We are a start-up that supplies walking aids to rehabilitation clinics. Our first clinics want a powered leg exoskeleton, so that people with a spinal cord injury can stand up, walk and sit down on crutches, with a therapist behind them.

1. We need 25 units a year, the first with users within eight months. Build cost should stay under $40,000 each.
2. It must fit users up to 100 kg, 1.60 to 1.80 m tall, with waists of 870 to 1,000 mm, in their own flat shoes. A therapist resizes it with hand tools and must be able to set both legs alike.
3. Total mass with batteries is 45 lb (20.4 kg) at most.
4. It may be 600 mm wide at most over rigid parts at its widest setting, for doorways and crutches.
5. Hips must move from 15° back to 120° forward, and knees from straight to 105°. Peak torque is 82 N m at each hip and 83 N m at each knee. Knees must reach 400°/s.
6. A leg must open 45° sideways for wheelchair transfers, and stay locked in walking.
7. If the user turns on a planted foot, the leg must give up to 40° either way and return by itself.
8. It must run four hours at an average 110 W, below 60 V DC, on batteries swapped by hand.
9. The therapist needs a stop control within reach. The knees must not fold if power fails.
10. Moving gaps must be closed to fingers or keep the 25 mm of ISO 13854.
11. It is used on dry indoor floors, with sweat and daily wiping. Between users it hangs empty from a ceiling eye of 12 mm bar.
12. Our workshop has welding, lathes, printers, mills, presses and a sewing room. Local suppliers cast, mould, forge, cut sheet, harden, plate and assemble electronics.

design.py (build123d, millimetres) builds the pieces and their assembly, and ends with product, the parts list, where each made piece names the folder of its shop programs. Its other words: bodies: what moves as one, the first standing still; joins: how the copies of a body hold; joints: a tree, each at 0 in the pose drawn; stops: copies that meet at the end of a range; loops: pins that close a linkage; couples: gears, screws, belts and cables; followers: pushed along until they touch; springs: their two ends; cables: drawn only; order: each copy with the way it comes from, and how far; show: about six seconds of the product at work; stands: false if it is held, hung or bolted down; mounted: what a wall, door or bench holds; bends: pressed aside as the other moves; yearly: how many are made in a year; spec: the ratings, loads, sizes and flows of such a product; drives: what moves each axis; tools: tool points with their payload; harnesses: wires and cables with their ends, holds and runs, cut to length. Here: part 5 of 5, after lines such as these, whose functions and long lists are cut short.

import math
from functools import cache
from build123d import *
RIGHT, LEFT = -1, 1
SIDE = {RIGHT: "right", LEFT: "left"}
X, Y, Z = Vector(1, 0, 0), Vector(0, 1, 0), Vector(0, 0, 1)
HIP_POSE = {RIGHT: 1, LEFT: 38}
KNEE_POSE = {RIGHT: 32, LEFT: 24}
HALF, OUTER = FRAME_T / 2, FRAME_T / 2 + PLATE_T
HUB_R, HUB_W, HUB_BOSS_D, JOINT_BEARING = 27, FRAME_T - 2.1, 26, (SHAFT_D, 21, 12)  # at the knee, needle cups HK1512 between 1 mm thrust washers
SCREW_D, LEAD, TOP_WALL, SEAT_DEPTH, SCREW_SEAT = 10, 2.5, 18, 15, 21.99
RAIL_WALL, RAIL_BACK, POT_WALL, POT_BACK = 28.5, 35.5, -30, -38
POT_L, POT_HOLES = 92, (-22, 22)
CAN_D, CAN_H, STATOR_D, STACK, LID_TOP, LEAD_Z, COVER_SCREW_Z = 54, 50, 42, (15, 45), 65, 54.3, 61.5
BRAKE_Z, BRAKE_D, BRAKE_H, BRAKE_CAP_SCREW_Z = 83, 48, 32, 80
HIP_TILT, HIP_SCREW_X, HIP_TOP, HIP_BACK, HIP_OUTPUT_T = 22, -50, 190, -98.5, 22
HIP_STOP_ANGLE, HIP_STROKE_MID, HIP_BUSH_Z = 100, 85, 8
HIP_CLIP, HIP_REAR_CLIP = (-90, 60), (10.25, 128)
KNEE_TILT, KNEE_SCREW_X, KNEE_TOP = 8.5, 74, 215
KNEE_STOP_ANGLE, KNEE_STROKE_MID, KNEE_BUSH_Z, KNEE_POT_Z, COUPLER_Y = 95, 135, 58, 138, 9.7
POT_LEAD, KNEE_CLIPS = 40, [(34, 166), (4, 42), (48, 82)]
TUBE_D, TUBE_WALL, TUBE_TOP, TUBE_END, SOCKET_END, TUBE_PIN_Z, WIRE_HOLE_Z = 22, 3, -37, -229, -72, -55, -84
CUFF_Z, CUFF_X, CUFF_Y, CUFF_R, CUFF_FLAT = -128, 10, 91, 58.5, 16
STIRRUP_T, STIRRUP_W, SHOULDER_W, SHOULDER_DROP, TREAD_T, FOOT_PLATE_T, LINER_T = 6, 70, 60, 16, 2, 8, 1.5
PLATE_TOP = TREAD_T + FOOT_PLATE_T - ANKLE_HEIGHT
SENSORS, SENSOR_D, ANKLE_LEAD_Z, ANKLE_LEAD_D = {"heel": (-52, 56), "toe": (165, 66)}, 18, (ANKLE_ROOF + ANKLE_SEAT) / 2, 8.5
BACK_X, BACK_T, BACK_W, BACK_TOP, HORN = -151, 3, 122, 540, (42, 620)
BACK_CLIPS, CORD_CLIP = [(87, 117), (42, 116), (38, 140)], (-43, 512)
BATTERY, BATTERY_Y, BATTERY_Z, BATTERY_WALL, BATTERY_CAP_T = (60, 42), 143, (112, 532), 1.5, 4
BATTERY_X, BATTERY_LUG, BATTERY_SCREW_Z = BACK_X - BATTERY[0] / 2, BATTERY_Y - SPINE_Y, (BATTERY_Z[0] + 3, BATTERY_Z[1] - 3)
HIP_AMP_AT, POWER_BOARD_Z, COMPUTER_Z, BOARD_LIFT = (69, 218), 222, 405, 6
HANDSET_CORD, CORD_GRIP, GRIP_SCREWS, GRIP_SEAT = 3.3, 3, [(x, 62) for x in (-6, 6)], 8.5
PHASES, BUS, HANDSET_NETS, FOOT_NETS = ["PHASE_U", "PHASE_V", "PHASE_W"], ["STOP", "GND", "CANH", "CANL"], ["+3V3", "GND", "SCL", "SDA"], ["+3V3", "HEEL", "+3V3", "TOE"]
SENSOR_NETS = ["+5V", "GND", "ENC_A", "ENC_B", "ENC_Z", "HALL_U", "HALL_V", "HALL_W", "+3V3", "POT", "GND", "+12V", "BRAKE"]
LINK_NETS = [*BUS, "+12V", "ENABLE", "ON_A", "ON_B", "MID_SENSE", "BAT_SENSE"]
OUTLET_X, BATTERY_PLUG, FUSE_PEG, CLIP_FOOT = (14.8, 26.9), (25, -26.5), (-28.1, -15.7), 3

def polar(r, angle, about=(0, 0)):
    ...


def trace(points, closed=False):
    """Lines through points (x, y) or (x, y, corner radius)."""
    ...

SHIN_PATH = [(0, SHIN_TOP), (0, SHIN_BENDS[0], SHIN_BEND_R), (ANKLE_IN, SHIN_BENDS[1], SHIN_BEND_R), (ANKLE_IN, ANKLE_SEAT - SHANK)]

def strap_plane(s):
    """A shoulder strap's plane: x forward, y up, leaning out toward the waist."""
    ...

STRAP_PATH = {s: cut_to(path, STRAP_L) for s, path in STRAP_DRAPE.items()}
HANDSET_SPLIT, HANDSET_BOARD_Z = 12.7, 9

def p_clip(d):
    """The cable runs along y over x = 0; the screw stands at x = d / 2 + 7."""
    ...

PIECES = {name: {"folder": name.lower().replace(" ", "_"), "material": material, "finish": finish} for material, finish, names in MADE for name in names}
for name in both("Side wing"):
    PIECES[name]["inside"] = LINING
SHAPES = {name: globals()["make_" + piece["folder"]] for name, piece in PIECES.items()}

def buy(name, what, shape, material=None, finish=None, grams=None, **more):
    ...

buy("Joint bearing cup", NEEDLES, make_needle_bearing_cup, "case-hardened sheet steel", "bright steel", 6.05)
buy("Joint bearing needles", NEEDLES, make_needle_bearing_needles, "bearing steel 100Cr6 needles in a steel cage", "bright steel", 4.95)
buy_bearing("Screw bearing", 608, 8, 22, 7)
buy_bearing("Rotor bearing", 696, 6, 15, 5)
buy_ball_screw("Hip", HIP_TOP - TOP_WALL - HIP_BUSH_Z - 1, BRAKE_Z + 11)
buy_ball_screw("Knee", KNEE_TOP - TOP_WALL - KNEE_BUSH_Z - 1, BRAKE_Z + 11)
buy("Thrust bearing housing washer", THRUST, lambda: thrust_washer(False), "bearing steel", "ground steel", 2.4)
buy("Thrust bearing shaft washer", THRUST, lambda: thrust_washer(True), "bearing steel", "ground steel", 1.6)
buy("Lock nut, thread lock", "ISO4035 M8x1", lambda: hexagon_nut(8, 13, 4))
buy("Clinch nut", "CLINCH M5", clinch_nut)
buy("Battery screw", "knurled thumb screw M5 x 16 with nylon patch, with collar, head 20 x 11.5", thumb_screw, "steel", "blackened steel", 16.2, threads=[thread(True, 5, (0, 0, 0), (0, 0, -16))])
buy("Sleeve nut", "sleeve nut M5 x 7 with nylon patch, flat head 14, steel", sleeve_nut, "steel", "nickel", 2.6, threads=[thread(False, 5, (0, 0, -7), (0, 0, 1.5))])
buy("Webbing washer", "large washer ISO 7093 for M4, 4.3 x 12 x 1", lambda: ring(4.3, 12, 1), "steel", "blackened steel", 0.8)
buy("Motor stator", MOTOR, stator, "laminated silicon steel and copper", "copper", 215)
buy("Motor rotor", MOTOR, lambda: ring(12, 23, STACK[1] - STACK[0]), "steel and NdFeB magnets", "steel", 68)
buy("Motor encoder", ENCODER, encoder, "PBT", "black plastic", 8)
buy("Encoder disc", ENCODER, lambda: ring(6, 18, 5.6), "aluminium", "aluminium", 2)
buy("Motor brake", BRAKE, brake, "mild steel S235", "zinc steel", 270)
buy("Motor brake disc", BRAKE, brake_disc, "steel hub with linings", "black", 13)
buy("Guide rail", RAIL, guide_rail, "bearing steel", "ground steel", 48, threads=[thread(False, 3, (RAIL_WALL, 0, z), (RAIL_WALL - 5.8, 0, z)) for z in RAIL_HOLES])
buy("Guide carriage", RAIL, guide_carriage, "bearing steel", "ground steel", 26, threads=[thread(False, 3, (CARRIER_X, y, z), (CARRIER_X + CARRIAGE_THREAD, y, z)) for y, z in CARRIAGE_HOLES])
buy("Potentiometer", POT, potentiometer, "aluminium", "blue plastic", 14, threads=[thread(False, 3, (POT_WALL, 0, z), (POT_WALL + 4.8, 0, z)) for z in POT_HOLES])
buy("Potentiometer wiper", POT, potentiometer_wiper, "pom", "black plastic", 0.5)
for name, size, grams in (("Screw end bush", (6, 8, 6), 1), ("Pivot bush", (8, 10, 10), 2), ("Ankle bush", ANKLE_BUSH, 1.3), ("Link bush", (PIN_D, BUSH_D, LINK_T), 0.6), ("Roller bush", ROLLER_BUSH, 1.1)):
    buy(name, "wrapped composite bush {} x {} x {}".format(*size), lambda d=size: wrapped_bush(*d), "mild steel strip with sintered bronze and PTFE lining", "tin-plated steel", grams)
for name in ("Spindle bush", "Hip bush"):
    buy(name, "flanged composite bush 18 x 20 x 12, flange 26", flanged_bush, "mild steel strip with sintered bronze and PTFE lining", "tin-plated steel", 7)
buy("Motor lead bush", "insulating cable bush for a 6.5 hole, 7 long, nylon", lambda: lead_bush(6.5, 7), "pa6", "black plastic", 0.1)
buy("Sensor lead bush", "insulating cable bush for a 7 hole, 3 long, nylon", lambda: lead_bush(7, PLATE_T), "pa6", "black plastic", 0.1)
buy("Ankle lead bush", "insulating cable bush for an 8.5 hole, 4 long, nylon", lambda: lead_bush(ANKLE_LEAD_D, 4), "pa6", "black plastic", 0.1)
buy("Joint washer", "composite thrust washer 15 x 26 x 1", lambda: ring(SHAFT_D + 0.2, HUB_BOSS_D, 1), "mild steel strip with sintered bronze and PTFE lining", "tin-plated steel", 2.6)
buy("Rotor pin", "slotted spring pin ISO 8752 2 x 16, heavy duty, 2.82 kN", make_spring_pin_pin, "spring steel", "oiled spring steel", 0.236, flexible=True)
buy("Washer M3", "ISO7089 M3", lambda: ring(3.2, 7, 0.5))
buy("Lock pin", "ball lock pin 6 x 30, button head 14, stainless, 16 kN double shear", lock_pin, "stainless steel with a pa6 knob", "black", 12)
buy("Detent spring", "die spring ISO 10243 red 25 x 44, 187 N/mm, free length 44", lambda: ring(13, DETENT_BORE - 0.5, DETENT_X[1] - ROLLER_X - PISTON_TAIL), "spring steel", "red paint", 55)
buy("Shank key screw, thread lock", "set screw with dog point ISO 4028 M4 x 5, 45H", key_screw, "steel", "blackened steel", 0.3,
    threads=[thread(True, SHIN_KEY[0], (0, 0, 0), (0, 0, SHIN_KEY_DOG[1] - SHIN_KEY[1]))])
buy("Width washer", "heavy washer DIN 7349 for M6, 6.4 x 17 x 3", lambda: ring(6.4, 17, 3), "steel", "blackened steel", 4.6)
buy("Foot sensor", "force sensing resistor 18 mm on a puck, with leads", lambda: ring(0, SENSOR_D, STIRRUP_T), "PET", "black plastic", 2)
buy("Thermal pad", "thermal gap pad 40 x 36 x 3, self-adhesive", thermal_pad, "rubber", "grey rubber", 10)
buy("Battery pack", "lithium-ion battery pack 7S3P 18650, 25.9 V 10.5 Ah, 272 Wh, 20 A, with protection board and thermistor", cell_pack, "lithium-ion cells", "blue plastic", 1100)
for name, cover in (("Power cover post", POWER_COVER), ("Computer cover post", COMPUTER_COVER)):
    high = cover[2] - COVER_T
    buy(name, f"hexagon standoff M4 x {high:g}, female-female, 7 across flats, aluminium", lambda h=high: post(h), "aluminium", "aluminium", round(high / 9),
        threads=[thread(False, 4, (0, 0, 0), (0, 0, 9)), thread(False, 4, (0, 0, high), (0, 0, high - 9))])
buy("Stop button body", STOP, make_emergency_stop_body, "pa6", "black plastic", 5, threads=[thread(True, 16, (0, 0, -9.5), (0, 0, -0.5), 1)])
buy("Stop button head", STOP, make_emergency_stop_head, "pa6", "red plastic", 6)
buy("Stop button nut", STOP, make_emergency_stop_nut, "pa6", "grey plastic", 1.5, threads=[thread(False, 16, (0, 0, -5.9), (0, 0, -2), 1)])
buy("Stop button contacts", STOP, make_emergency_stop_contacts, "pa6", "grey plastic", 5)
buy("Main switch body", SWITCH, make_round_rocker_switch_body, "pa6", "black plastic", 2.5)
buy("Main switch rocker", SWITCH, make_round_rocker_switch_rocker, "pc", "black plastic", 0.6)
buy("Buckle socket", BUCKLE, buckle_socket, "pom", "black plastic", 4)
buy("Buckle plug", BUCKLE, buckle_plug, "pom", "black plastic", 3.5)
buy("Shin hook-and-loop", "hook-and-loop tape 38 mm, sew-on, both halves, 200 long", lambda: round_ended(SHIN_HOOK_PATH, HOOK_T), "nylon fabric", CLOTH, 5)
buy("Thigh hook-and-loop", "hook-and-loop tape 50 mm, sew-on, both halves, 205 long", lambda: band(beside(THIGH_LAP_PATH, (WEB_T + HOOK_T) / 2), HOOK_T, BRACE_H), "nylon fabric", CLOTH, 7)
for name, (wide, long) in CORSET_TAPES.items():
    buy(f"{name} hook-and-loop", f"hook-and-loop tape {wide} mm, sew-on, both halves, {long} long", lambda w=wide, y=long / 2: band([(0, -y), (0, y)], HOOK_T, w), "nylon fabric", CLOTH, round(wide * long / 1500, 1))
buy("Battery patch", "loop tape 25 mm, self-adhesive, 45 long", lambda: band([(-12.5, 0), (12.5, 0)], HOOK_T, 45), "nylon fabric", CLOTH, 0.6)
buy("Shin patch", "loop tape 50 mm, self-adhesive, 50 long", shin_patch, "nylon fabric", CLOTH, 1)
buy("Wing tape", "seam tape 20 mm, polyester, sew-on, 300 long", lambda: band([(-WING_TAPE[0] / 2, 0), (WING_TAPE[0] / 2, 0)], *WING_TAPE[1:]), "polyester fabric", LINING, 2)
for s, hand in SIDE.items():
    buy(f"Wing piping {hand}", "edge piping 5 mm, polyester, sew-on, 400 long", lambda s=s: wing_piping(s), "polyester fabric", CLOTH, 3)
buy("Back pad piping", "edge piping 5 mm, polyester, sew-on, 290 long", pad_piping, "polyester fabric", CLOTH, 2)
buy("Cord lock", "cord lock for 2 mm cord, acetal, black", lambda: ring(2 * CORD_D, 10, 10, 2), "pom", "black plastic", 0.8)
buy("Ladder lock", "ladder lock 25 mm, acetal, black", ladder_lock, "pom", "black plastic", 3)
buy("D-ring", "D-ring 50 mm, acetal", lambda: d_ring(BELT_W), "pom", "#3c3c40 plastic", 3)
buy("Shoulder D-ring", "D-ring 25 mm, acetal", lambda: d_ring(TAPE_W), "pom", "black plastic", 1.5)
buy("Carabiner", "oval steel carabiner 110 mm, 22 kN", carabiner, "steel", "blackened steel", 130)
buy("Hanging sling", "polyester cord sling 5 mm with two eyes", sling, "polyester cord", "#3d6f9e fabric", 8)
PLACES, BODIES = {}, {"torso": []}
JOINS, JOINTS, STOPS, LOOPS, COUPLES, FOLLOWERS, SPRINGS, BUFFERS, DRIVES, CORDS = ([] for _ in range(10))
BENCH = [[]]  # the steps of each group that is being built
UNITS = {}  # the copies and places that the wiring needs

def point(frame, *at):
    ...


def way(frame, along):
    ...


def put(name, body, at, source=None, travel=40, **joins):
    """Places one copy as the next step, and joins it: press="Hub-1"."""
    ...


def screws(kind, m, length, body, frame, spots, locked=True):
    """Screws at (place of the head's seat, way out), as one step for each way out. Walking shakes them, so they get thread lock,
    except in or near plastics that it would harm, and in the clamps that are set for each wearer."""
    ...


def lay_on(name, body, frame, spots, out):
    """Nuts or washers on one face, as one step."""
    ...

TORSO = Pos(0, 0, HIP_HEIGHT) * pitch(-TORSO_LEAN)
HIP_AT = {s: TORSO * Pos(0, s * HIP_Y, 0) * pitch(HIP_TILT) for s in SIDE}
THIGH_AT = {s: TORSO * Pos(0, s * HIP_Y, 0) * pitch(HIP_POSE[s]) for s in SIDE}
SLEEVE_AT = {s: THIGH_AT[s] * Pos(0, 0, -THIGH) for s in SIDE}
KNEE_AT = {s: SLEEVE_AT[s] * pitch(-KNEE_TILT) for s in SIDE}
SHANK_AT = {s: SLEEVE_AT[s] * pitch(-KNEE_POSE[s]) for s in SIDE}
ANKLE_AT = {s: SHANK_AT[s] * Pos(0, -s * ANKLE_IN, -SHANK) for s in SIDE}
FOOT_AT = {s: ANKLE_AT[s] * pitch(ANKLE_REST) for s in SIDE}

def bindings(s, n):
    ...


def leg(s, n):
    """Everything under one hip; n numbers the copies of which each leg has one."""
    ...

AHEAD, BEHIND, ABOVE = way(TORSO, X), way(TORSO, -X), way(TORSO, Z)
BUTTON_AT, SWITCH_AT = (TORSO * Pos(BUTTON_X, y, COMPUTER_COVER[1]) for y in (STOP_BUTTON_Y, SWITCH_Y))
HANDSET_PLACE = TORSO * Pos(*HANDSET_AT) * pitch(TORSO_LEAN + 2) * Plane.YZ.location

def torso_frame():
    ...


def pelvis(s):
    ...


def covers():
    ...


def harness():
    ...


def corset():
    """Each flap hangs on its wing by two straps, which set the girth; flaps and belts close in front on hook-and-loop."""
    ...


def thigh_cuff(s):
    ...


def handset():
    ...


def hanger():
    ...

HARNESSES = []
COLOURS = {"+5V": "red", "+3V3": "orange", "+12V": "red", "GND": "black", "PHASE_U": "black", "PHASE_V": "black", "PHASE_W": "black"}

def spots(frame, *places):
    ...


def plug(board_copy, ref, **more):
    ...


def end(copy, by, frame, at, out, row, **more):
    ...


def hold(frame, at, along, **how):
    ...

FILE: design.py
def cable_clamp(d, body, frame, screw_at, out, toward_cable, length=6):
    """A clamp and its screw on a face; gives the hold. The washer keeps the shortest screw's tip inside a side plate."""
    name = f"Cable clamp {d}"
    buy(name, f"moulded nylon cable clamp for {d} mm, M3, black", lambda: p_clip(d), "pa6", "black plastic", 0.1 * d)
    at = frame * Plane(screw_at, x_dir=-Vector(toward_cable), z_dir=out).location * Pos(-d / 2 - 7, 0, 0)
    clamp = put(name, body, at, way(at, Z), 15)
    lay_on("Washer M3", body, at, [(d / 2 + 7, 0, CLIP_FOOT)], Z)
    screws("Button", 3, length, body, at, [((d / 2 + 7, 0, CLIP_FOOT + 0.5), Z)])
    return hold(at, (0, 0, d / 2 + 1.2), Y, by=clamp)


def wires(nets, a, first_a, b, size="AWG28 PTFE", amps=0.05, colour=None):
    return [[net, f"{a}.{first_a + k}", f"{b}.{1 + k}", f"{size} {colour or COLOURS.get(net, 'grey')}", amps] for k, net in enumerate(nets)]


def loom(name, ends, holds, runs, **conductors):
    """Laid after the last step so far."""
    HARNESSES.append({"name": name, "after": BENCH[-1][-1]["put"][-1], "ends": ends, "holds": holds, "runs": runs, **conductors})


def drive_loom(name, amp, ends, holds, runs, more=()):
    unit = UNITS[name]
    motor = unit["motor"]
    ends |= {"phases": plug(amp, "J1", fitted_in_place=True), "sensors": plug(amp, "J2", fitted_in_place=True), "motor": end(unit["stator"], "lead", motor, (-17.5, 0, LEAD_Z), -X, Y, pitch=2.4),
             "encoder": end(unit["encoder"], "JST GH 8", motor, (-13, 0, LID_TOP + 5), -X, Y, fitted_in_place=True)}
    loom(name.capitalize() + " drive", ends, holds, runs,
         wires=[*wires(PHASES, "phases", 1, "motor", "AWG18 silicone", 11), *wires(SENSOR_NETS[:8], "sensors", 1, "encoder"), *wires(SENSOR_NETS[8:11], "sensors", 9, "pot"), *more])


def wire_hip(s, amp):
    name, at = f"{SIDE[s]} hip", HIP_AT[s]
    unit, motor = UNITS[name], UNITS[name]["motor"]
    holds = {"fan": hold(TORSO, (BACK_X - 8, s * HIP_AMP_AT[0], 131), -Z),
             "back": cable_clamp(6.5, "torso", TORSO, (BACK_X, s * BACK_CLIPS[0][0], BACK_CLIPS[0][1]), -X, (0, -s, -1)),
             "frame": cable_clamp(6.5, f"{SIDE[s]} pelvis", at, (HIP_BACK, *HIP_REAR_CLIP), -X, -Y, 8),
             "branch": hold(at, (HIP_BACK - 4.5, 0, 172), Z), "tail": hold(motor, (-40, 0, 37), Z),
             "roof": hold(at, (HIP_SCREW_X, 12, HIP_TOP - TOP_WALL - 1.2), X, by="glue", on=unit["frame"], after=unit["pot"])}
    drive_loom(name, amp, {"pot": end(unit["pot"], "solder", at, (HIP_SCREW_X - POT_WALL - 4.5, 0, HIP_STROKE_MID + POT_L / 2), Z, Y, after=unit["pot"]),
                            "brake": end(unit["brake"], "solder", motor, (-BRAKE_D / 2, 0, BRAKE_Z + 12), -X, Y, pitch=1.2)}, holds, [
        ["phases", 26, "fan"], ["sensors", 33, "fan"],
        {"via": ["fan", 26, "back", 180, *spots(TORSO, (-163, s * 115, 101), (-180, s * 160, 98), (-168, s * 195, 72)), "frame", 46, "branch"], "cover": "braid"},
        ["branch", 60, "tail"], ["tail", 31, "motor"], ["tail", 50, "encoder"],
        {"via": ["tail", 70, *spots(motor, (-35, 0, 72), (-33, 0, 89)), "brake"], "cover": "sleeve"},
        ["pot", 60, *spots(at, (-27, 7, 160)), "roof", 85, *spots(at, (-71, 5, 157), (-80, 0, 150), (-96, 0, 150)), "branch"]],
        wires(SENSOR_NETS[11:], "sensors", 12, "brake", amps=0.6))


def wire_knee(s, amp):
    name, at = f"{SIDE[s]} knee", SLEEVE_AT[s]
    unit, motor = UNITS[name], UNITS[name]["motor"]
    ends = {"pot": end(unit["pot"], "solder", KNEE_AT[s], (KNEE_SCREW_X + POT_WALL + 4, s * 4.5, KNEE_POT_Z + POT_LEAD), s * Y, Z, pitch=1, after=unit["pot"]),
            "brake": end(unit["brake"], "solder", motor, (-BRAKE_D / 2, 0, BRAKE_Z + 12), -X, Y, pitch=1.2)}
    drive_loom(name, amp, ends, {"fan": hold(at, (32, s * 25, 212), X), "duct": hold(motor, (-35, 0, 38), Z)}, [
        ["phases", 35 - 12 * s, "fan"], ["sensors", 40 + 13 * s, "fan"], {"via": ["pot", 85, *spots(at, (72, s * 23, 176), (55, s * 22, 204)), "fan"], "cover": "sleeve"},
        {"via": ["fan", 80, *spots(motor, (-45, s * 21, 5), (-35, s * 10, 11), (-34.5, s * 1, 25)), "duct"], "cover": "braid"},
        ["duct", 28, "motor"], ["duct", 50, *spots(motor, (-35, 0, 62)), "encoder"], {"via": ["duct", 70, *spots(motor, (-36, 0, 72), (-34, 0, 89)), "brake"], "cover": "sleeve"}],
        wires(SENSOR_NETS[11:], "sensors", 12, "brake", amps=0.6))


def wire_leg(s, n, amp):
    """Supply and bus of the knee, in a free loop outside the hip."""
    hand, at = SIDE[s], SLEEVE_AT[s]
    ends = {"outlet": plug("Power board-1", f"J{1 + 2 * n}", keyed="length"), "bus": plug("Power board-1", f"J{2 + 2 * n}", keyed="length"), "supply": plug(amp, "J3"), "node": plug(amp, "J4")}
    holds = {"back": cable_clamp(10.5, "torso", TORSO, (BACK_X, s * BACK_CLIPS[1][0], BACK_CLIPS[1][1]), -X, (0, -s, -1)),
             "hip": cable_clamp(10.5, f"{hand} pelvis", HIP_AT[s], (HIP_CLIP[0], s * OUTER, HIP_CLIP[1]), s * Y, (1, 0, 1), 10),
             "thigh": cable_clamp(10.5, f"{hand} thigh", KNEE_AT[s], (KNEE_CLIPS[0][0], s * OUTER, KNEE_CLIPS[0][1]), s * Y, (-4, 0, -1)),
             "box": cable_clamp(10.5, f"{hand} thigh", KNEE_AT[s], (KNEE_CLIPS[2][0], s * OUTER, KNEE_CLIPS[2][1]), s * Y, (6, 0, -1))}
    loom(f"{hand.capitalize()} leg", ends, holds, [
        ["outlet", 52, "back"], ["bus", 57, "back"],
        {"via": ["back", 310, *spots(TORSO, (-160, s * 90, 90), (-190, s * 150, 82), (-192, s * 205, 66), (-155, s * 240, 52)), "hip",
                 450, *spots(THIGH_AT[s], (-32, s * 50, -25), (-45, s * 85, -110), (12, s * 60, -195)), "thigh", 97, "box"], "cover": "ties"},
        ["box", 122 - 10 * s, *spots(at, (40, s * 24, 32)), "supply"], ["box", 126, *spots(at, (36, s * 24, 40)), "node"]],
        cables=[{"kind": "2x1 robot cable", "d": 6.1, "from": "outlet", "to": "supply", "cores": [["GND", "1", "1", "black", 4], [f"VM{n}>VM", "2", "2", "red", 4]]},
                {"kind": "4x0.14 screened robot cable", "d": 4.4, "from": "bus", "to": "node",
                 "cores": [[net, str(k), str(k), colour, 0.05] for k, (net, colour) in enumerate(zip(BUS, ("red", "black", "yellow", "green")), 1)]}])


def wire_foot(s, n, amp):
    """Heel and toe sensors: round the stirrup to a plug on its outer face; from there through both shank tubes, and past the knee."""
    hand, foot, shank, name = SIDE[s], FOOT_AT[s], SHANK_AT[s], SIDE[s].capitalize()
    z, channel, face = PLATE_TOP + STIRRUP_T / 2, STIRRUP_W / 2 + 3.5, s * (STIRRUP_T / 2 + 2)
    inline = lambda out, mate: {"by": "PicoBlade 4", "body": f"{hand} foot", "at": point(foot, 0, face, -39), "out": way(foot, out), "row": way(foot, X), "mates": mate}
    lead = lambda nets, a, first, b: wires(nets, a, first, b, colour="black")
    ends, runs = {"plug": inline(-Z, f"{name} shank.socket")}, [["stirrup", 13, "plug"]]
    for k, (sensor, (x, y)) in enumerate(SENSORS.items()):
        ahead = math.copysign(1, x)
        ends[sensor] = end(f"Foot sensor-{2 * n - 1 + k}", "lead", foot, (x - ahead * SENSOR_D / 2, -s * y, z), -ahead * X, Y, pitch=1)
        route = spots(foot, (ahead * channel, -s * y, z), (ahead * channel, -s * 8, z), (ahead * channel, face, -64), (0, face, -64))
        runs.append({"via": [sensor, (118, 240)[k], *route, "stirrup"], "dressed": True, "cover": "sleeve"})
    loom(f"{name} foot", ends, {"stirrup": hold(foot, (0, face, -54), Z, tie=f"Stirrup-{n}")}, runs, wires=lead(FOOT_NETS[:2], "plug", 1, "heel") + lead(FOOT_NETS[2:], "plug", 3, "toe"))
    holds = {"ankle": hold(foot, (0, face, -25), Z, tie=f"Stirrup-{n}"),
             "shank": hold(shank, (-5, s * (HUB_W / 2 + 2), -67), Z, tie=f"Knee output-{n}"),
             "thigh": cable_clamp(2.5, f"{hand} thigh", KNEE_AT[s], (KNEE_CLIPS[1][0], s * OUTER, KNEE_CLIPS[1][1]), s * Y, -X)}
    tube = Wire(trace(SHIN_PATH))
    coil = [(*polar(4, 90 * k, (0, -s * p.X)), p.Y) for k, p in enumerate(tube.position_at(0.94 - 0.035 * k) for k in range(25))]
    run = ["socket", 12, "ankle", 500, *spots(ANKLE_AT[s], (0, s * 13, -10), (0, s * 13, 10), (0, s * 12, ANKLE_LEAD_Z), (0, s * 5, ANKLE_LEAD_Z), (0, 0, 30)), *spots(shank, *coil, (0, s * 2, -150), (0, 0, -100), (0, s * 10, WIRE_HOLE_Z)),
           "shank", 122, *spots(SLEEVE_AT[s], (-18, s * 26, 0)), "thigh", 40, "amp"]
    loom(f"{name} shank", {"socket": inline(Z, f"{name} foot.plug"), "amp": plug(amp, "J5")}, holds, [{"via": run, "cover": "sleeve"}], wires=lead(FOOT_NETS, "amp", 1, "socket"))


def wire_torso():
    power, computer = "Power board-1", "Computer board-1"
    for n, (s, hand) in enumerate(SIDE.items(), 1):
        amp = f"Servo amplifier-{n}"
        loom(f"{hand.capitalize()} hip supply", {"outlet": plug(power, f"J{5 + 2 * n}", keyed="length"), "supply": plug(amp, "J3")}, {},
             [["outlet", 88 - 7 * s, *spots(TORSO, (BACK_X - 26, s * 42, 308)), "supply"]],
             wires=[["GND", "outlet.1", "supply.1", "AWG18 silicone black", 4], [f"VM{n + 2}>VM", "outlet.2", "supply.2", "AWG18 silicone red", 4]])
        loom(f"{hand.capitalize()} hip bus", {"bus": plug(power, f"J{6 + 2 * n}", keyed="length"), "node": plug(amp, "J4")}, {},
             [{"via": ["bus", 70, *spots(TORSO, (BACK_X - 8, s * 47, 302)), "node"], "cover": "twisted"}], wires=wires(BUS, "bus", 1, "node", "AWG26"))
    loom("Computer link", {"power": plug(power, "J11"), "computer": plug(computer, "J1")}, {},
         [{"via": ["power", 118, *spots(TORSO, (BACK_X - 24, 0, 322)), "computer"], "cover": "twisted"}], wires=wires(LINK_NETS, "power", 1, "computer", "AWG26", 0.2))
    x = BATTERY_X - 10
    for n, (s, hand) in enumerate(SIDE.items(), 1):  # each pack unplugs under its foot, outside the cover
        name, nets = f"{hand.capitalize()} battery", ("GND", "MID", "PACK")[n - 1 :]
        inline = lambda out, mate: {"by": "XT60", "at": point(TORSO, x, s * 105, 91), "out": way(TORSO, out), "row": AHEAD, "mates": mate, "fitted_in_place": True}
        leads = lambda a, b: [[net, f"{a}.{k}", f"{b}.{k}", f"AWG12 silicone {colour}", 16] for k, net, colour in zip((1, 2), nets, ("black", "red"))]
        loom(name, {"pack": end(f"Battery pack-{n}", "lead", TORSO, (x, s * BATTERY_Y, BATTERY_Z[0] + 7), -Z, X, pitch=5), "plug": inline(s * Y, f"{name} lead.socket")}, {},
             [["pack", 42, "plug"]], wires=leads("pack", "plug"))
        holds = {"back": cable_clamp(10.5, "torso", TORSO, (BACK_X, s * BACK_CLIPS[2][0], BACK_CLIPS[2][1]), -X, s * Y)}
        loom(f"{name} lead", {"socket": inline(-s * Y, f"{name}.plug"), "board": plug(power, f"J{n}", keyed="length")}, holds,
             [{"via": ["socket", 90, *spots(TORSO, (x + 16, s * 58, 106)), "back"], "cover": "braid"}, ["back", 120, *spots(TORSO, (x + 5, s * 46, 162), (x - 22, s * 32, 180)), "board"]], wires=leads("socket", "board"))
    loom("Stop button", {"plug": plug(computer, "J2"), "button": end("Stop button contacts-1", "solder", BUTTON_AT, (-4.4, 0, -34), -Z, Y, pitch=13.3)}, {},
         [["plug", 105, *spots(TORSO, (BACK_X - 20, -22, 455), (BACK_X - 30, -14, 425)), "button"]], wires=wires(["+12V", "STOP"], "plug", 1, "button", "AWG26"))
    loom("Main switch", {"plug": plug(computer, "J3"), "switch": end("Main switch body-1", "solder", SWITCH_AT, (0, 0, -19), -Z, Y, pitch=7)}, {},
         [["plug", 95, *spots(TORSO, (BACK_X - 22, 18, 457), (BACK_X - 36, 28, 438)), "switch"]], wires=wires(LINK_NETS[6:8], "plug", 1, "switch", "AWG26"))
    holds = {"back": cable_clamp(CORD_GRIP, "torso", TORSO, (BACK_X, *CORD_CLIP), -X, Y),
             "collar": hold(TORSO, (BACK_X - 14, -24, 555), Z),
             "strap": hold(TORSO * strap_plane(RIGHT), (STRAP_PATH[RIGHT][3][0] + 12, 440, -21), Y, tie="Shoulder strap right-1", after="Shoulder strap right-1"),
             "grip": hold(HANDSET_PLACE, (0, GRIP_SCREWS[0][1], HANDSET_SPLIT), Y, by="Handset front-1")}
    loom("Handset", {"computer": plug(computer, "J4"), "handset": plug("Handset board-1", "J1", after="Handset board-1")}, holds,
         [["computer", 68, "back", 48, "collar"], {"via": ["collar", 330, *spots(TORSO, (-160, -16, 600), (-130, -18, 625), (-90, -30, 608), (-58, -46, 540)), "strap"], "cover": "conduit 10"},
          ["strap", 249, *spots(TORSO, (-15, -45, 370), (35, -30, 290)), "grip", 10, "handset"]],
         cables=[{"kind": "4x0.08 robot cable", "d": HANDSET_CORD, "from": "computer", "to": "handset",
                  "cores": [[net, str(k), str(k), colour, 0.05] for k, (net, colour) in enumerate(zip(HANDSET_NETS, ("red", "black", "yellow", "green")), 1)]}])


torso_frame()
for number, hand_side in enumerate(SIDE, 1):
    pelvis(hand_side)
    leg(hand_side, number)
for number, hand_side in enumerate(SIDE, 1):
    knee_amplifier = UNITS[f"{SIDE[hand_side]} knee"]["board"]
    wire_hip(hand_side, f"Servo amplifier-{number}")
    wire_knee(hand_side, knee_amplifier)
    wire_foot(hand_side, number, knee_amplifier)
    wire_leg(hand_side, number, knee_amplifier)
    bindings(hand_side, number)
wire_torso()
covers()
harness()
corset()
for hand_side in SIDE:
    thigh_cuff(hand_side)
handset()
hanger()


def gait(seconds, **angles):
    move = {}
    for s, hand in SIDE.items():
        hip, knee = angles[hand]
        move |= {f"{hand} hip": hip - HIP_POSE[s], f"{hand} knee": knee - KNEE_POSE[s]}
    return {"move": move, "seconds": seconds}

def copies(name):
    shape = SHAPES[name]()
    return [at * shape for at in PLACES[name]]


if __name__ == "__main__":
    assembly = Compound(children=[
        *copies("Back plate"),  # Back plate
        *copies("Pelvis beam"),  # Pelvis beam
        *copies("Countersunk screw M3x12, thread lock"),  # Countersunk screw M3x12, thread lock
        *copies("Spine rail"),  # Spine rail
        *copies("Cap screw M5x20, thread lock"),  # Cap screw M5x20, thread lock
        *copies("Button screw M4x12, thread lock"),  # Button screw M4x12, thread lock
        *copies("Upper rail"),  # Upper rail
        *copies("Button screw M4x20, thread lock"),  # Button screw M4x20, thread lock
        *copies("Countersunk screw M3x8, thread lock"),  # Countersunk screw M3x8, thread lock
        *copies("Clinch nut"),  # Clinch nut
        *copies("Thermal pad"),  # Thermal pad
        *copies("Board spacer 3"),  # Board spacer 3
        *copies("Servo amplifier"),  # Servo amplifier
        *copies("Button screw M3x8, thread lock"),  # Button screw M3x8, thread lock
        *copies("Board spacer 6"),  # Board spacer 6
        *copies("Power board"),  # Power board
        *copies("Button screw M3x12, thread lock"),  # Button screw M3x12, thread lock
        *copies("Computer board"),  # Computer board
        *copies("Battery case"),  # Battery case
        *copies("Battery foot right"),  # Battery foot right
        *copies("Battery pack"),  # Battery pack
        *copies("Battery pad"),  # Battery pad
        *copies("Battery lid right"),  # Battery lid right
        *copies("Battery foot left"),  # Battery foot left
        *copies("Battery lid left"),  # Battery lid left
        *copies("Battery screw"),  # Battery screw
        *copies("Hip frame"),  # Hip frame
        *copies("Dowel 5x36"),  # Dowel 5x36
        *copies("Screw end bush"),  # Screw end bush
        *copies("Guide rail"),  # Guide rail
        *copies("Guide carriage"),  # Guide carriage
        *copies("Nut carrier"),  # Nut carrier
        *copies("Cap screw M3x6, thread lock"),  # Cap screw M3x6, thread lock
        *copies("Hip ball nut"),  # Hip ball nut
        *copies("Cap screw M4x10, thread lock"),  # Cap screw M4x10, thread lock
        *copies("Countersunk screw M3x25, thread lock"),  # Countersunk screw M3x25, thread lock
        *copies("Potentiometer"),  # Potentiometer
        *copies("Potentiometer wiper"),  # Potentiometer wiper
        *copies("Hip ball screw"),  # Hip ball screw
        *copies("Screw bearing outer ring"),  # Screw bearing outer ring
        *copies("Screw bearing inner ring"),  # Screw bearing inner ring
        *copies("Thrust sleeve"),  # Thrust sleeve
        *copies("Thrust bearing housing washer"),  # Thrust bearing housing washer
        *copies("Thrust bearing shaft washer"),  # Thrust bearing shaft washer
        *copies("Motor can"),  # Motor can
        *copies("Motor stator"),  # Motor stator
        *copies("Lock nut, thread lock"),  # Lock nut, thread lock
        *copies("Rotor hub"),  # Rotor hub
        *copies("Motor rotor"),  # Motor rotor
        *copies("Rotor pin"),  # Rotor pin
        *copies("Motor lid"),  # Motor lid
        *copies("Motor lead bush"),  # Motor lead bush
        *copies("Rotor bearing outer ring"),  # Rotor bearing outer ring
        *copies("Rotor bearing inner ring"),  # Rotor bearing inner ring
        *copies("Cap screw M3x70, thread lock"),  # Cap screw M3x70, thread lock
        *copies("Motor encoder"),  # Motor encoder
        *copies("Encoder disc"),  # Encoder disc
        *copies("Cap screw M2x8, thread lock"),  # Cap screw M2x8, thread lock
        *copies("Hip output right"),  # Hip output right
        *copies("Link pin"),  # Link pin
        *copies("Hip bush"),  # Hip bush
        *copies("Pivot bush"),  # Pivot bush
        *copies("Hip drum"),  # Hip drum
        *copies("Hip link"),  # Hip link
        *copies("Link bush"),  # Link bush
        *copies("Hip inner plate right"),  # Hip inner plate right
        *copies("Hip shaft"),  # Hip shaft
        *copies("Shaft cap"),  # Shaft cap
        *copies("Countersunk screw M5x12, thread lock"),  # Countersunk screw M5x12, thread lock
        *copies("Dowel 8x36"),  # Dowel 8x36
        *copies("Stop buffer"),  # Stop buffer
        *copies("Hip outer plate right"),  # Hip outer plate right
        *copies("Dowel 6x20"),  # Dowel 6x20
        *copies("Pelvis arm right"),  # Pelvis arm right
        *copies("Cap screw M6x35, thread lock"),  # Cap screw M6x35, thread lock
        *copies("Width washer"),  # Width washer
        *copies("Cap screw M6x30"),  # Cap screw M6x30
        *copies("Rotation housing"),  # Rotation housing
        *copies("Spindle bush"),  # Spindle bush
        *copies("Clevis spindle"),  # Clevis spindle
        *copies("Dowel 5x16"),  # Dowel 5x16
        *copies("Spindle cap"),  # Spindle cap
        *copies("Detent roller"),  # Detent roller
        *copies("Roller bush"),  # Roller bush
        *copies("Detent piston"),  # Detent piston
        *copies("Roller pin"),  # Roller pin
        *copies("Detent spring"),  # Detent spring
        *copies("Detent cover"),  # Detent cover
        *copies("Thigh slider"),  # Thigh slider
        *copies("Dowel 5x32"),  # Dowel 5x32
        *copies("Thigh brace right"),  # Thigh brace right
        *copies("Countersunk screw M5x14, thread lock"),  # Countersunk screw M5x14, thread lock
        *copies("Thigh pad right"),  # Thigh pad right
        *copies("Lock pin"),  # Lock pin
        *copies("Knee frame"),  # Knee frame
        *copies("Knee ball nut"),  # Knee ball nut
        *copies("Knee ball screw"),  # Knee ball screw
        *copies("Brake stand"),  # Brake stand
        *copies("Motor brake"),  # Motor brake
        *copies("Motor brake disc"),  # Motor brake disc
        *copies("Cap screw M3x55, thread lock"),  # Cap screw M3x55, thread lock
        *copies("Knee push rod"),  # Knee push rod
        *copies("Knee plate left"),  # Knee plate left
        *copies("Thigh sleeve right"),  # Thigh sleeve right
        *copies("Joint shaft"),  # Joint shaft
        *copies("Rocker pin"),  # Rocker pin
        *copies("Joint washer"),  # Joint washer
        *copies("Knee output"),  # Knee output
        *copies("Joint bearing cup"),  # Joint bearing cup
        *copies("Joint bearing needles"),  # Joint bearing needles
        *copies("Knee drum"),  # Knee drum
        *copies("Knee coupler"),  # Knee coupler
        *copies("Knee rocker"),  # Knee rocker
        *copies("Link spacer"),  # Link spacer
        *copies("Knee shield"),  # Knee shield
        *copies("Knee plate right"),  # Knee plate right
        *copies("Sensor lead bush"),  # Sensor lead bush
        *copies("Knee guard"),  # Knee guard
        *copies("Button screw M3x8"),  # Button screw M3x8
        *copies("Button screw M3x10, thread lock"),  # Button screw M3x10, thread lock
        *copies("Set screw M5x6, thread lock"),  # Set screw M5x6, thread lock
        *copies("Cap screw M5x20"),  # Cap screw M5x20
        *copies("Shank outer tube"),  # Shank outer tube
        *copies("Dowel 4x28"),  # Dowel 4x28
        *copies("Shin arm"),  # Shin arm
        *copies("Shin plate"),  # Shin plate
        *copies("Countersunk screw M4x12, thread lock"),  # Countersunk screw M4x12, thread lock
        *copies("Shin shell"),  # Shin shell
        *copies("Sleeve nut"),  # Sleeve nut
        *copies("Button screw M5x8"),  # Button screw M5x8
        *copies("Shin pad"),  # Shin pad
        *copies("Shin patch"),  # Shin patch
        *copies("Dowel 6x8"),  # Dowel 6x8
        *copies("Shin strap"),  # Shin strap
        *copies("Shin hook-and-loop"),  # Shin hook-and-loop
        *copies("Cord lock"),  # Cord lock
        *copies("Shank clamp"),  # Shank clamp
        *copies("Stirrup"),  # Stirrup
        *copies("Ankle bush"),  # Ankle bush
        *copies("Foot plate right"),  # Foot plate right
        *copies("Tread"),  # Tread
        *copies("Midsole"),  # Midsole
        *copies("Foot sensor"),  # Foot sensor
        *copies("Ankle washer"),  # Ankle washer
        *copies("Ankle housing"),  # Ankle housing
        *copies("Ankle collar"),  # Ankle collar
        *copies("Shank inner tube"),  # Shank inner tube
        *copies("Ankle pin"),  # Ankle pin
        *copies("Ankle lead bush"),  # Ankle lead bush
        *copies("Ankle plunger"),  # Ankle plunger
        *copies("Ankle spring"),  # Ankle spring
        *copies("Set screw M16x10, thread lock"),  # Set screw M16x10, thread lock
        *copies("Ankle cover"),  # Ankle cover
        *copies("Shank key screw, thread lock"),  # Shank key screw, thread lock
        *copies("Cap screw M5x16"),  # Cap screw M5x16
        *copies("Hip output left"),  # Hip output left
        *copies("Hip inner plate left"),  # Hip inner plate left
        *copies("Hip outer plate left"),  # Hip outer plate left
        *copies("Pelvis arm left"),  # Pelvis arm left
        *copies("Thigh brace left"),  # Thigh brace left
        *copies("Thigh pad left"),  # Thigh pad left
        *copies("Thigh sleeve left"),  # Thigh sleeve left
        *copies("Foot plate left"),  # Foot plate left
        *copies("Cable clamp 6.5"),  # Cable clamp 6.5
        *copies("Washer M3"),  # Washer M3
        *copies("Button screw M3x6, thread lock"),  # Button screw M3x6, thread lock
        *copies("Cable clamp 2.5"),  # Cable clamp 2.5
        *copies("Cable clamp 10.5"),  # Cable clamp 10.5
        *copies("Sole liner"),  # Sole liner
        *copies("Buckle socket"),  # Buckle socket
        *copies("Buckle plug"),  # Buckle plug
        *copies("Instep strap"),  # Instep strap
        *copies("Toe strap"),  # Toe strap
        *copies("Diagonal strap outer"),  # Diagonal strap outer
        *copies("Diagonal strap inner"),  # Diagonal strap inner
        *copies("Ladder lock"),  # Ladder lock
        *copies("Heel strap"),  # Heel strap
        *copies("Heel tab"),  # Heel tab
        *copies("Cable clamp 3"),  # Cable clamp 3
        *copies("Hip motor cap"),  # Hip motor cap
        *copies("Knee motor shroud"),  # Knee motor shroud
        *copies("Brake cap"),  # Brake cap
        *copies("Thigh cover right"),  # Thigh cover right
        *copies("Button screw M3x25, thread lock"),  # Button screw M3x25, thread lock
        *copies("Thigh cover left"),  # Thigh cover left
        *copies("Power cover post"),  # Power cover post
        *copies("Button screw M4x8, thread lock"),  # Button screw M4x8, thread lock
        *copies("Power cover"),  # Power cover
        *copies("Computer cover post"),  # Computer cover post
        *copies("Computer cover"),  # Computer cover
        *copies("Stop button body"),  # Stop button body
        *copies("Stop button head"),  # Stop button head
        *copies("Stop button nut"),  # Stop button nut
        *copies("Stop button contacts"),  # Stop button contacts
        *copies("Main switch body"),  # Main switch body
        *copies("Main switch rocker"),  # Main switch rocker
        *copies("Back pad"),  # Back pad
        *copies("Back pad cover"),  # Back pad cover
        *copies("Back pad piping"),  # Back pad piping
        *copies("Battery band"),  # Battery band
        *copies("Battery patch"),  # Battery patch
        *copies("Side wing right"),  # Side wing right
        *copies("Wing piping right"),  # Wing piping right
        *copies("Wing tape"),  # Wing tape
        *copies("Webbing washer"),  # Webbing washer
        *copies("Shoulder strap right"),  # Shoulder strap right
        *copies("Strap clamp"),  # Strap clamp
        *copies("Strap stay"),  # Strap stay
        *copies("Cap screw M4x14, thread lock"),  # Cap screw M4x14, thread lock
        *copies("Shoulder pad right"),  # Shoulder pad right
        *copies("Shoulder webbing right"),  # Shoulder webbing right
        *copies("Load lifter right"),  # Load lifter right
        *copies("Adjusting strap right"),  # Adjusting strap right
        *copies("Shoulder D-ring"),  # Shoulder D-ring
        *copies("Side wing left"),  # Side wing left
        *copies("Wing piping left"),  # Wing piping left
        *copies("Shoulder strap left"),  # Shoulder strap left
        *copies("Shoulder pad left"),  # Shoulder pad left
        *copies("Shoulder webbing left"),  # Shoulder webbing left
        *copies("Load lifter left"),  # Load lifter left
        *copies("Adjusting strap left"),  # Adjusting strap left
        *copies("Sternum strap right"),  # Sternum strap right
        *copies("Sternum strap left"),  # Sternum strap left
        *copies("Corset flap right"),  # Corset flap right
        *copies("Corset tab"),  # Corset tab
        *copies("Corset strap"),  # Corset strap
        *copies("Lower belt"),  # Lower belt
        *copies("Cross belt right"),  # Cross belt right
        *copies("Corset flap left"),  # Corset flap left
        *copies("Cross belt left"),  # Cross belt left
        *copies("Flap hook-and-loop"),  # Flap hook-and-loop
        *copies("Belt hook-and-loop"),  # Belt hook-and-loop
        *copies("Belt end hook-and-loop"),  # Belt end hook-and-loop
        *copies("D-ring"),  # D-ring
        *copies("Thigh strap right"),  # Thigh strap right
        *copies("Thigh tongue right"),  # Thigh tongue right
        *copies("Thigh hook-and-loop"),  # Thigh hook-and-loop
        *copies("Cuff clamp"),  # Cuff clamp
        *copies("Countersunk screw M4x10, thread lock"),  # Countersunk screw M4x10, thread lock
        *copies("Thigh strap left"),  # Thigh strap left
        *copies("Thigh tongue left"),  # Thigh tongue left
        *copies("Handset front"),  # Handset front
        *copies("Handset display"),  # Handset display
        *copies("Handset keypad"),  # Handset keypad
        *copies("Handset board"),  # Handset board
        *copies("Handset back"),  # Handset back
        *copies("Tapping screw 2.2x9.5"),  # Tapping screw 2.2x9.5
        *copies("Carabiner"),  # Carabiner
        *copies("Hanging sling"),  # Hanging sling
    ])

product = {
    "name": "ELEGS lower-body powered exoskeleton",
    "yearly": 25,
    "pieces": PIECES,
    "bodies": BODIES,
    "joins": JOINS,
    "joints": JOINTS,
    "stops": STOPS,
    "loops": LOOPS,
    "couples": COUPLES,
    "followers": FOLLOWERS,
    "springs": SPRINGS,
    "bends": BUFFERS,
    "drives": DRIVES,
    "cables": CORDS,
    # The rated wearer weighs 100 kg and stands on their own feet; the payload is the shank and foot that each brace swings
    "tools": [{"on": f"Shin shell-{n}", "at": point(SHANK_AT[s], CUFF_X, -s * CUFF_Y, CUFF_Z), "payload_kg": 6} for n, s in enumerate(SIDE, 1)],
    # Two 25.9 V packs come off by their thumb screws, and are charged apart from the machine; the computer reads the voltage of each.
    # The power board joins them in series, behind a 20 A fuse. Its drive switch, which the stop button or the computer opens,
    # feeds four 52 V outlets fused at 10 A, one for each amplifier; its 12 V converter, started by the main switch, feeds the computer.
    # The bus carries CAN and the stop loop, which also shorts each motor's windings and drops the brakes in 20 ms. Each amplifier makes its own
    # 12, 5 and 3.3 V for brake, encoder, potentiometer and foot sensors. The computer's two sockets for arm and crutch sensors are empty.
    "harnesses": HARNESSES,
    "order": BENCH[0],
    "show": [
        gait(0.7, right=(36, 66), left=(18, 22)),
        gait(0.7, right=(38, 24), left=(1, 32)),
        gait(0.7, right=(18, 22), left=(36, 66)),
        gait(0.7, right=(1, 32), left=(38, 24)),
        gait(1.5, right=(98, 92), left=(98, 92)),
        gait(1.3, right=(14, 6), left=(14, 6)),
        gait(0.6, right=(1, 32), left=(38, 24)),
    ],
    "stands": False,
    "mounted": ["Carabiner-1"],
    "spec": {"grams": 20400, "volts": 52, "watts": 110, "run_hours": 4,
             "loads": [{"joint": drive["joint"], "newton_metres": drive["peak"]} for drive in DRIVES[:2]]},
}
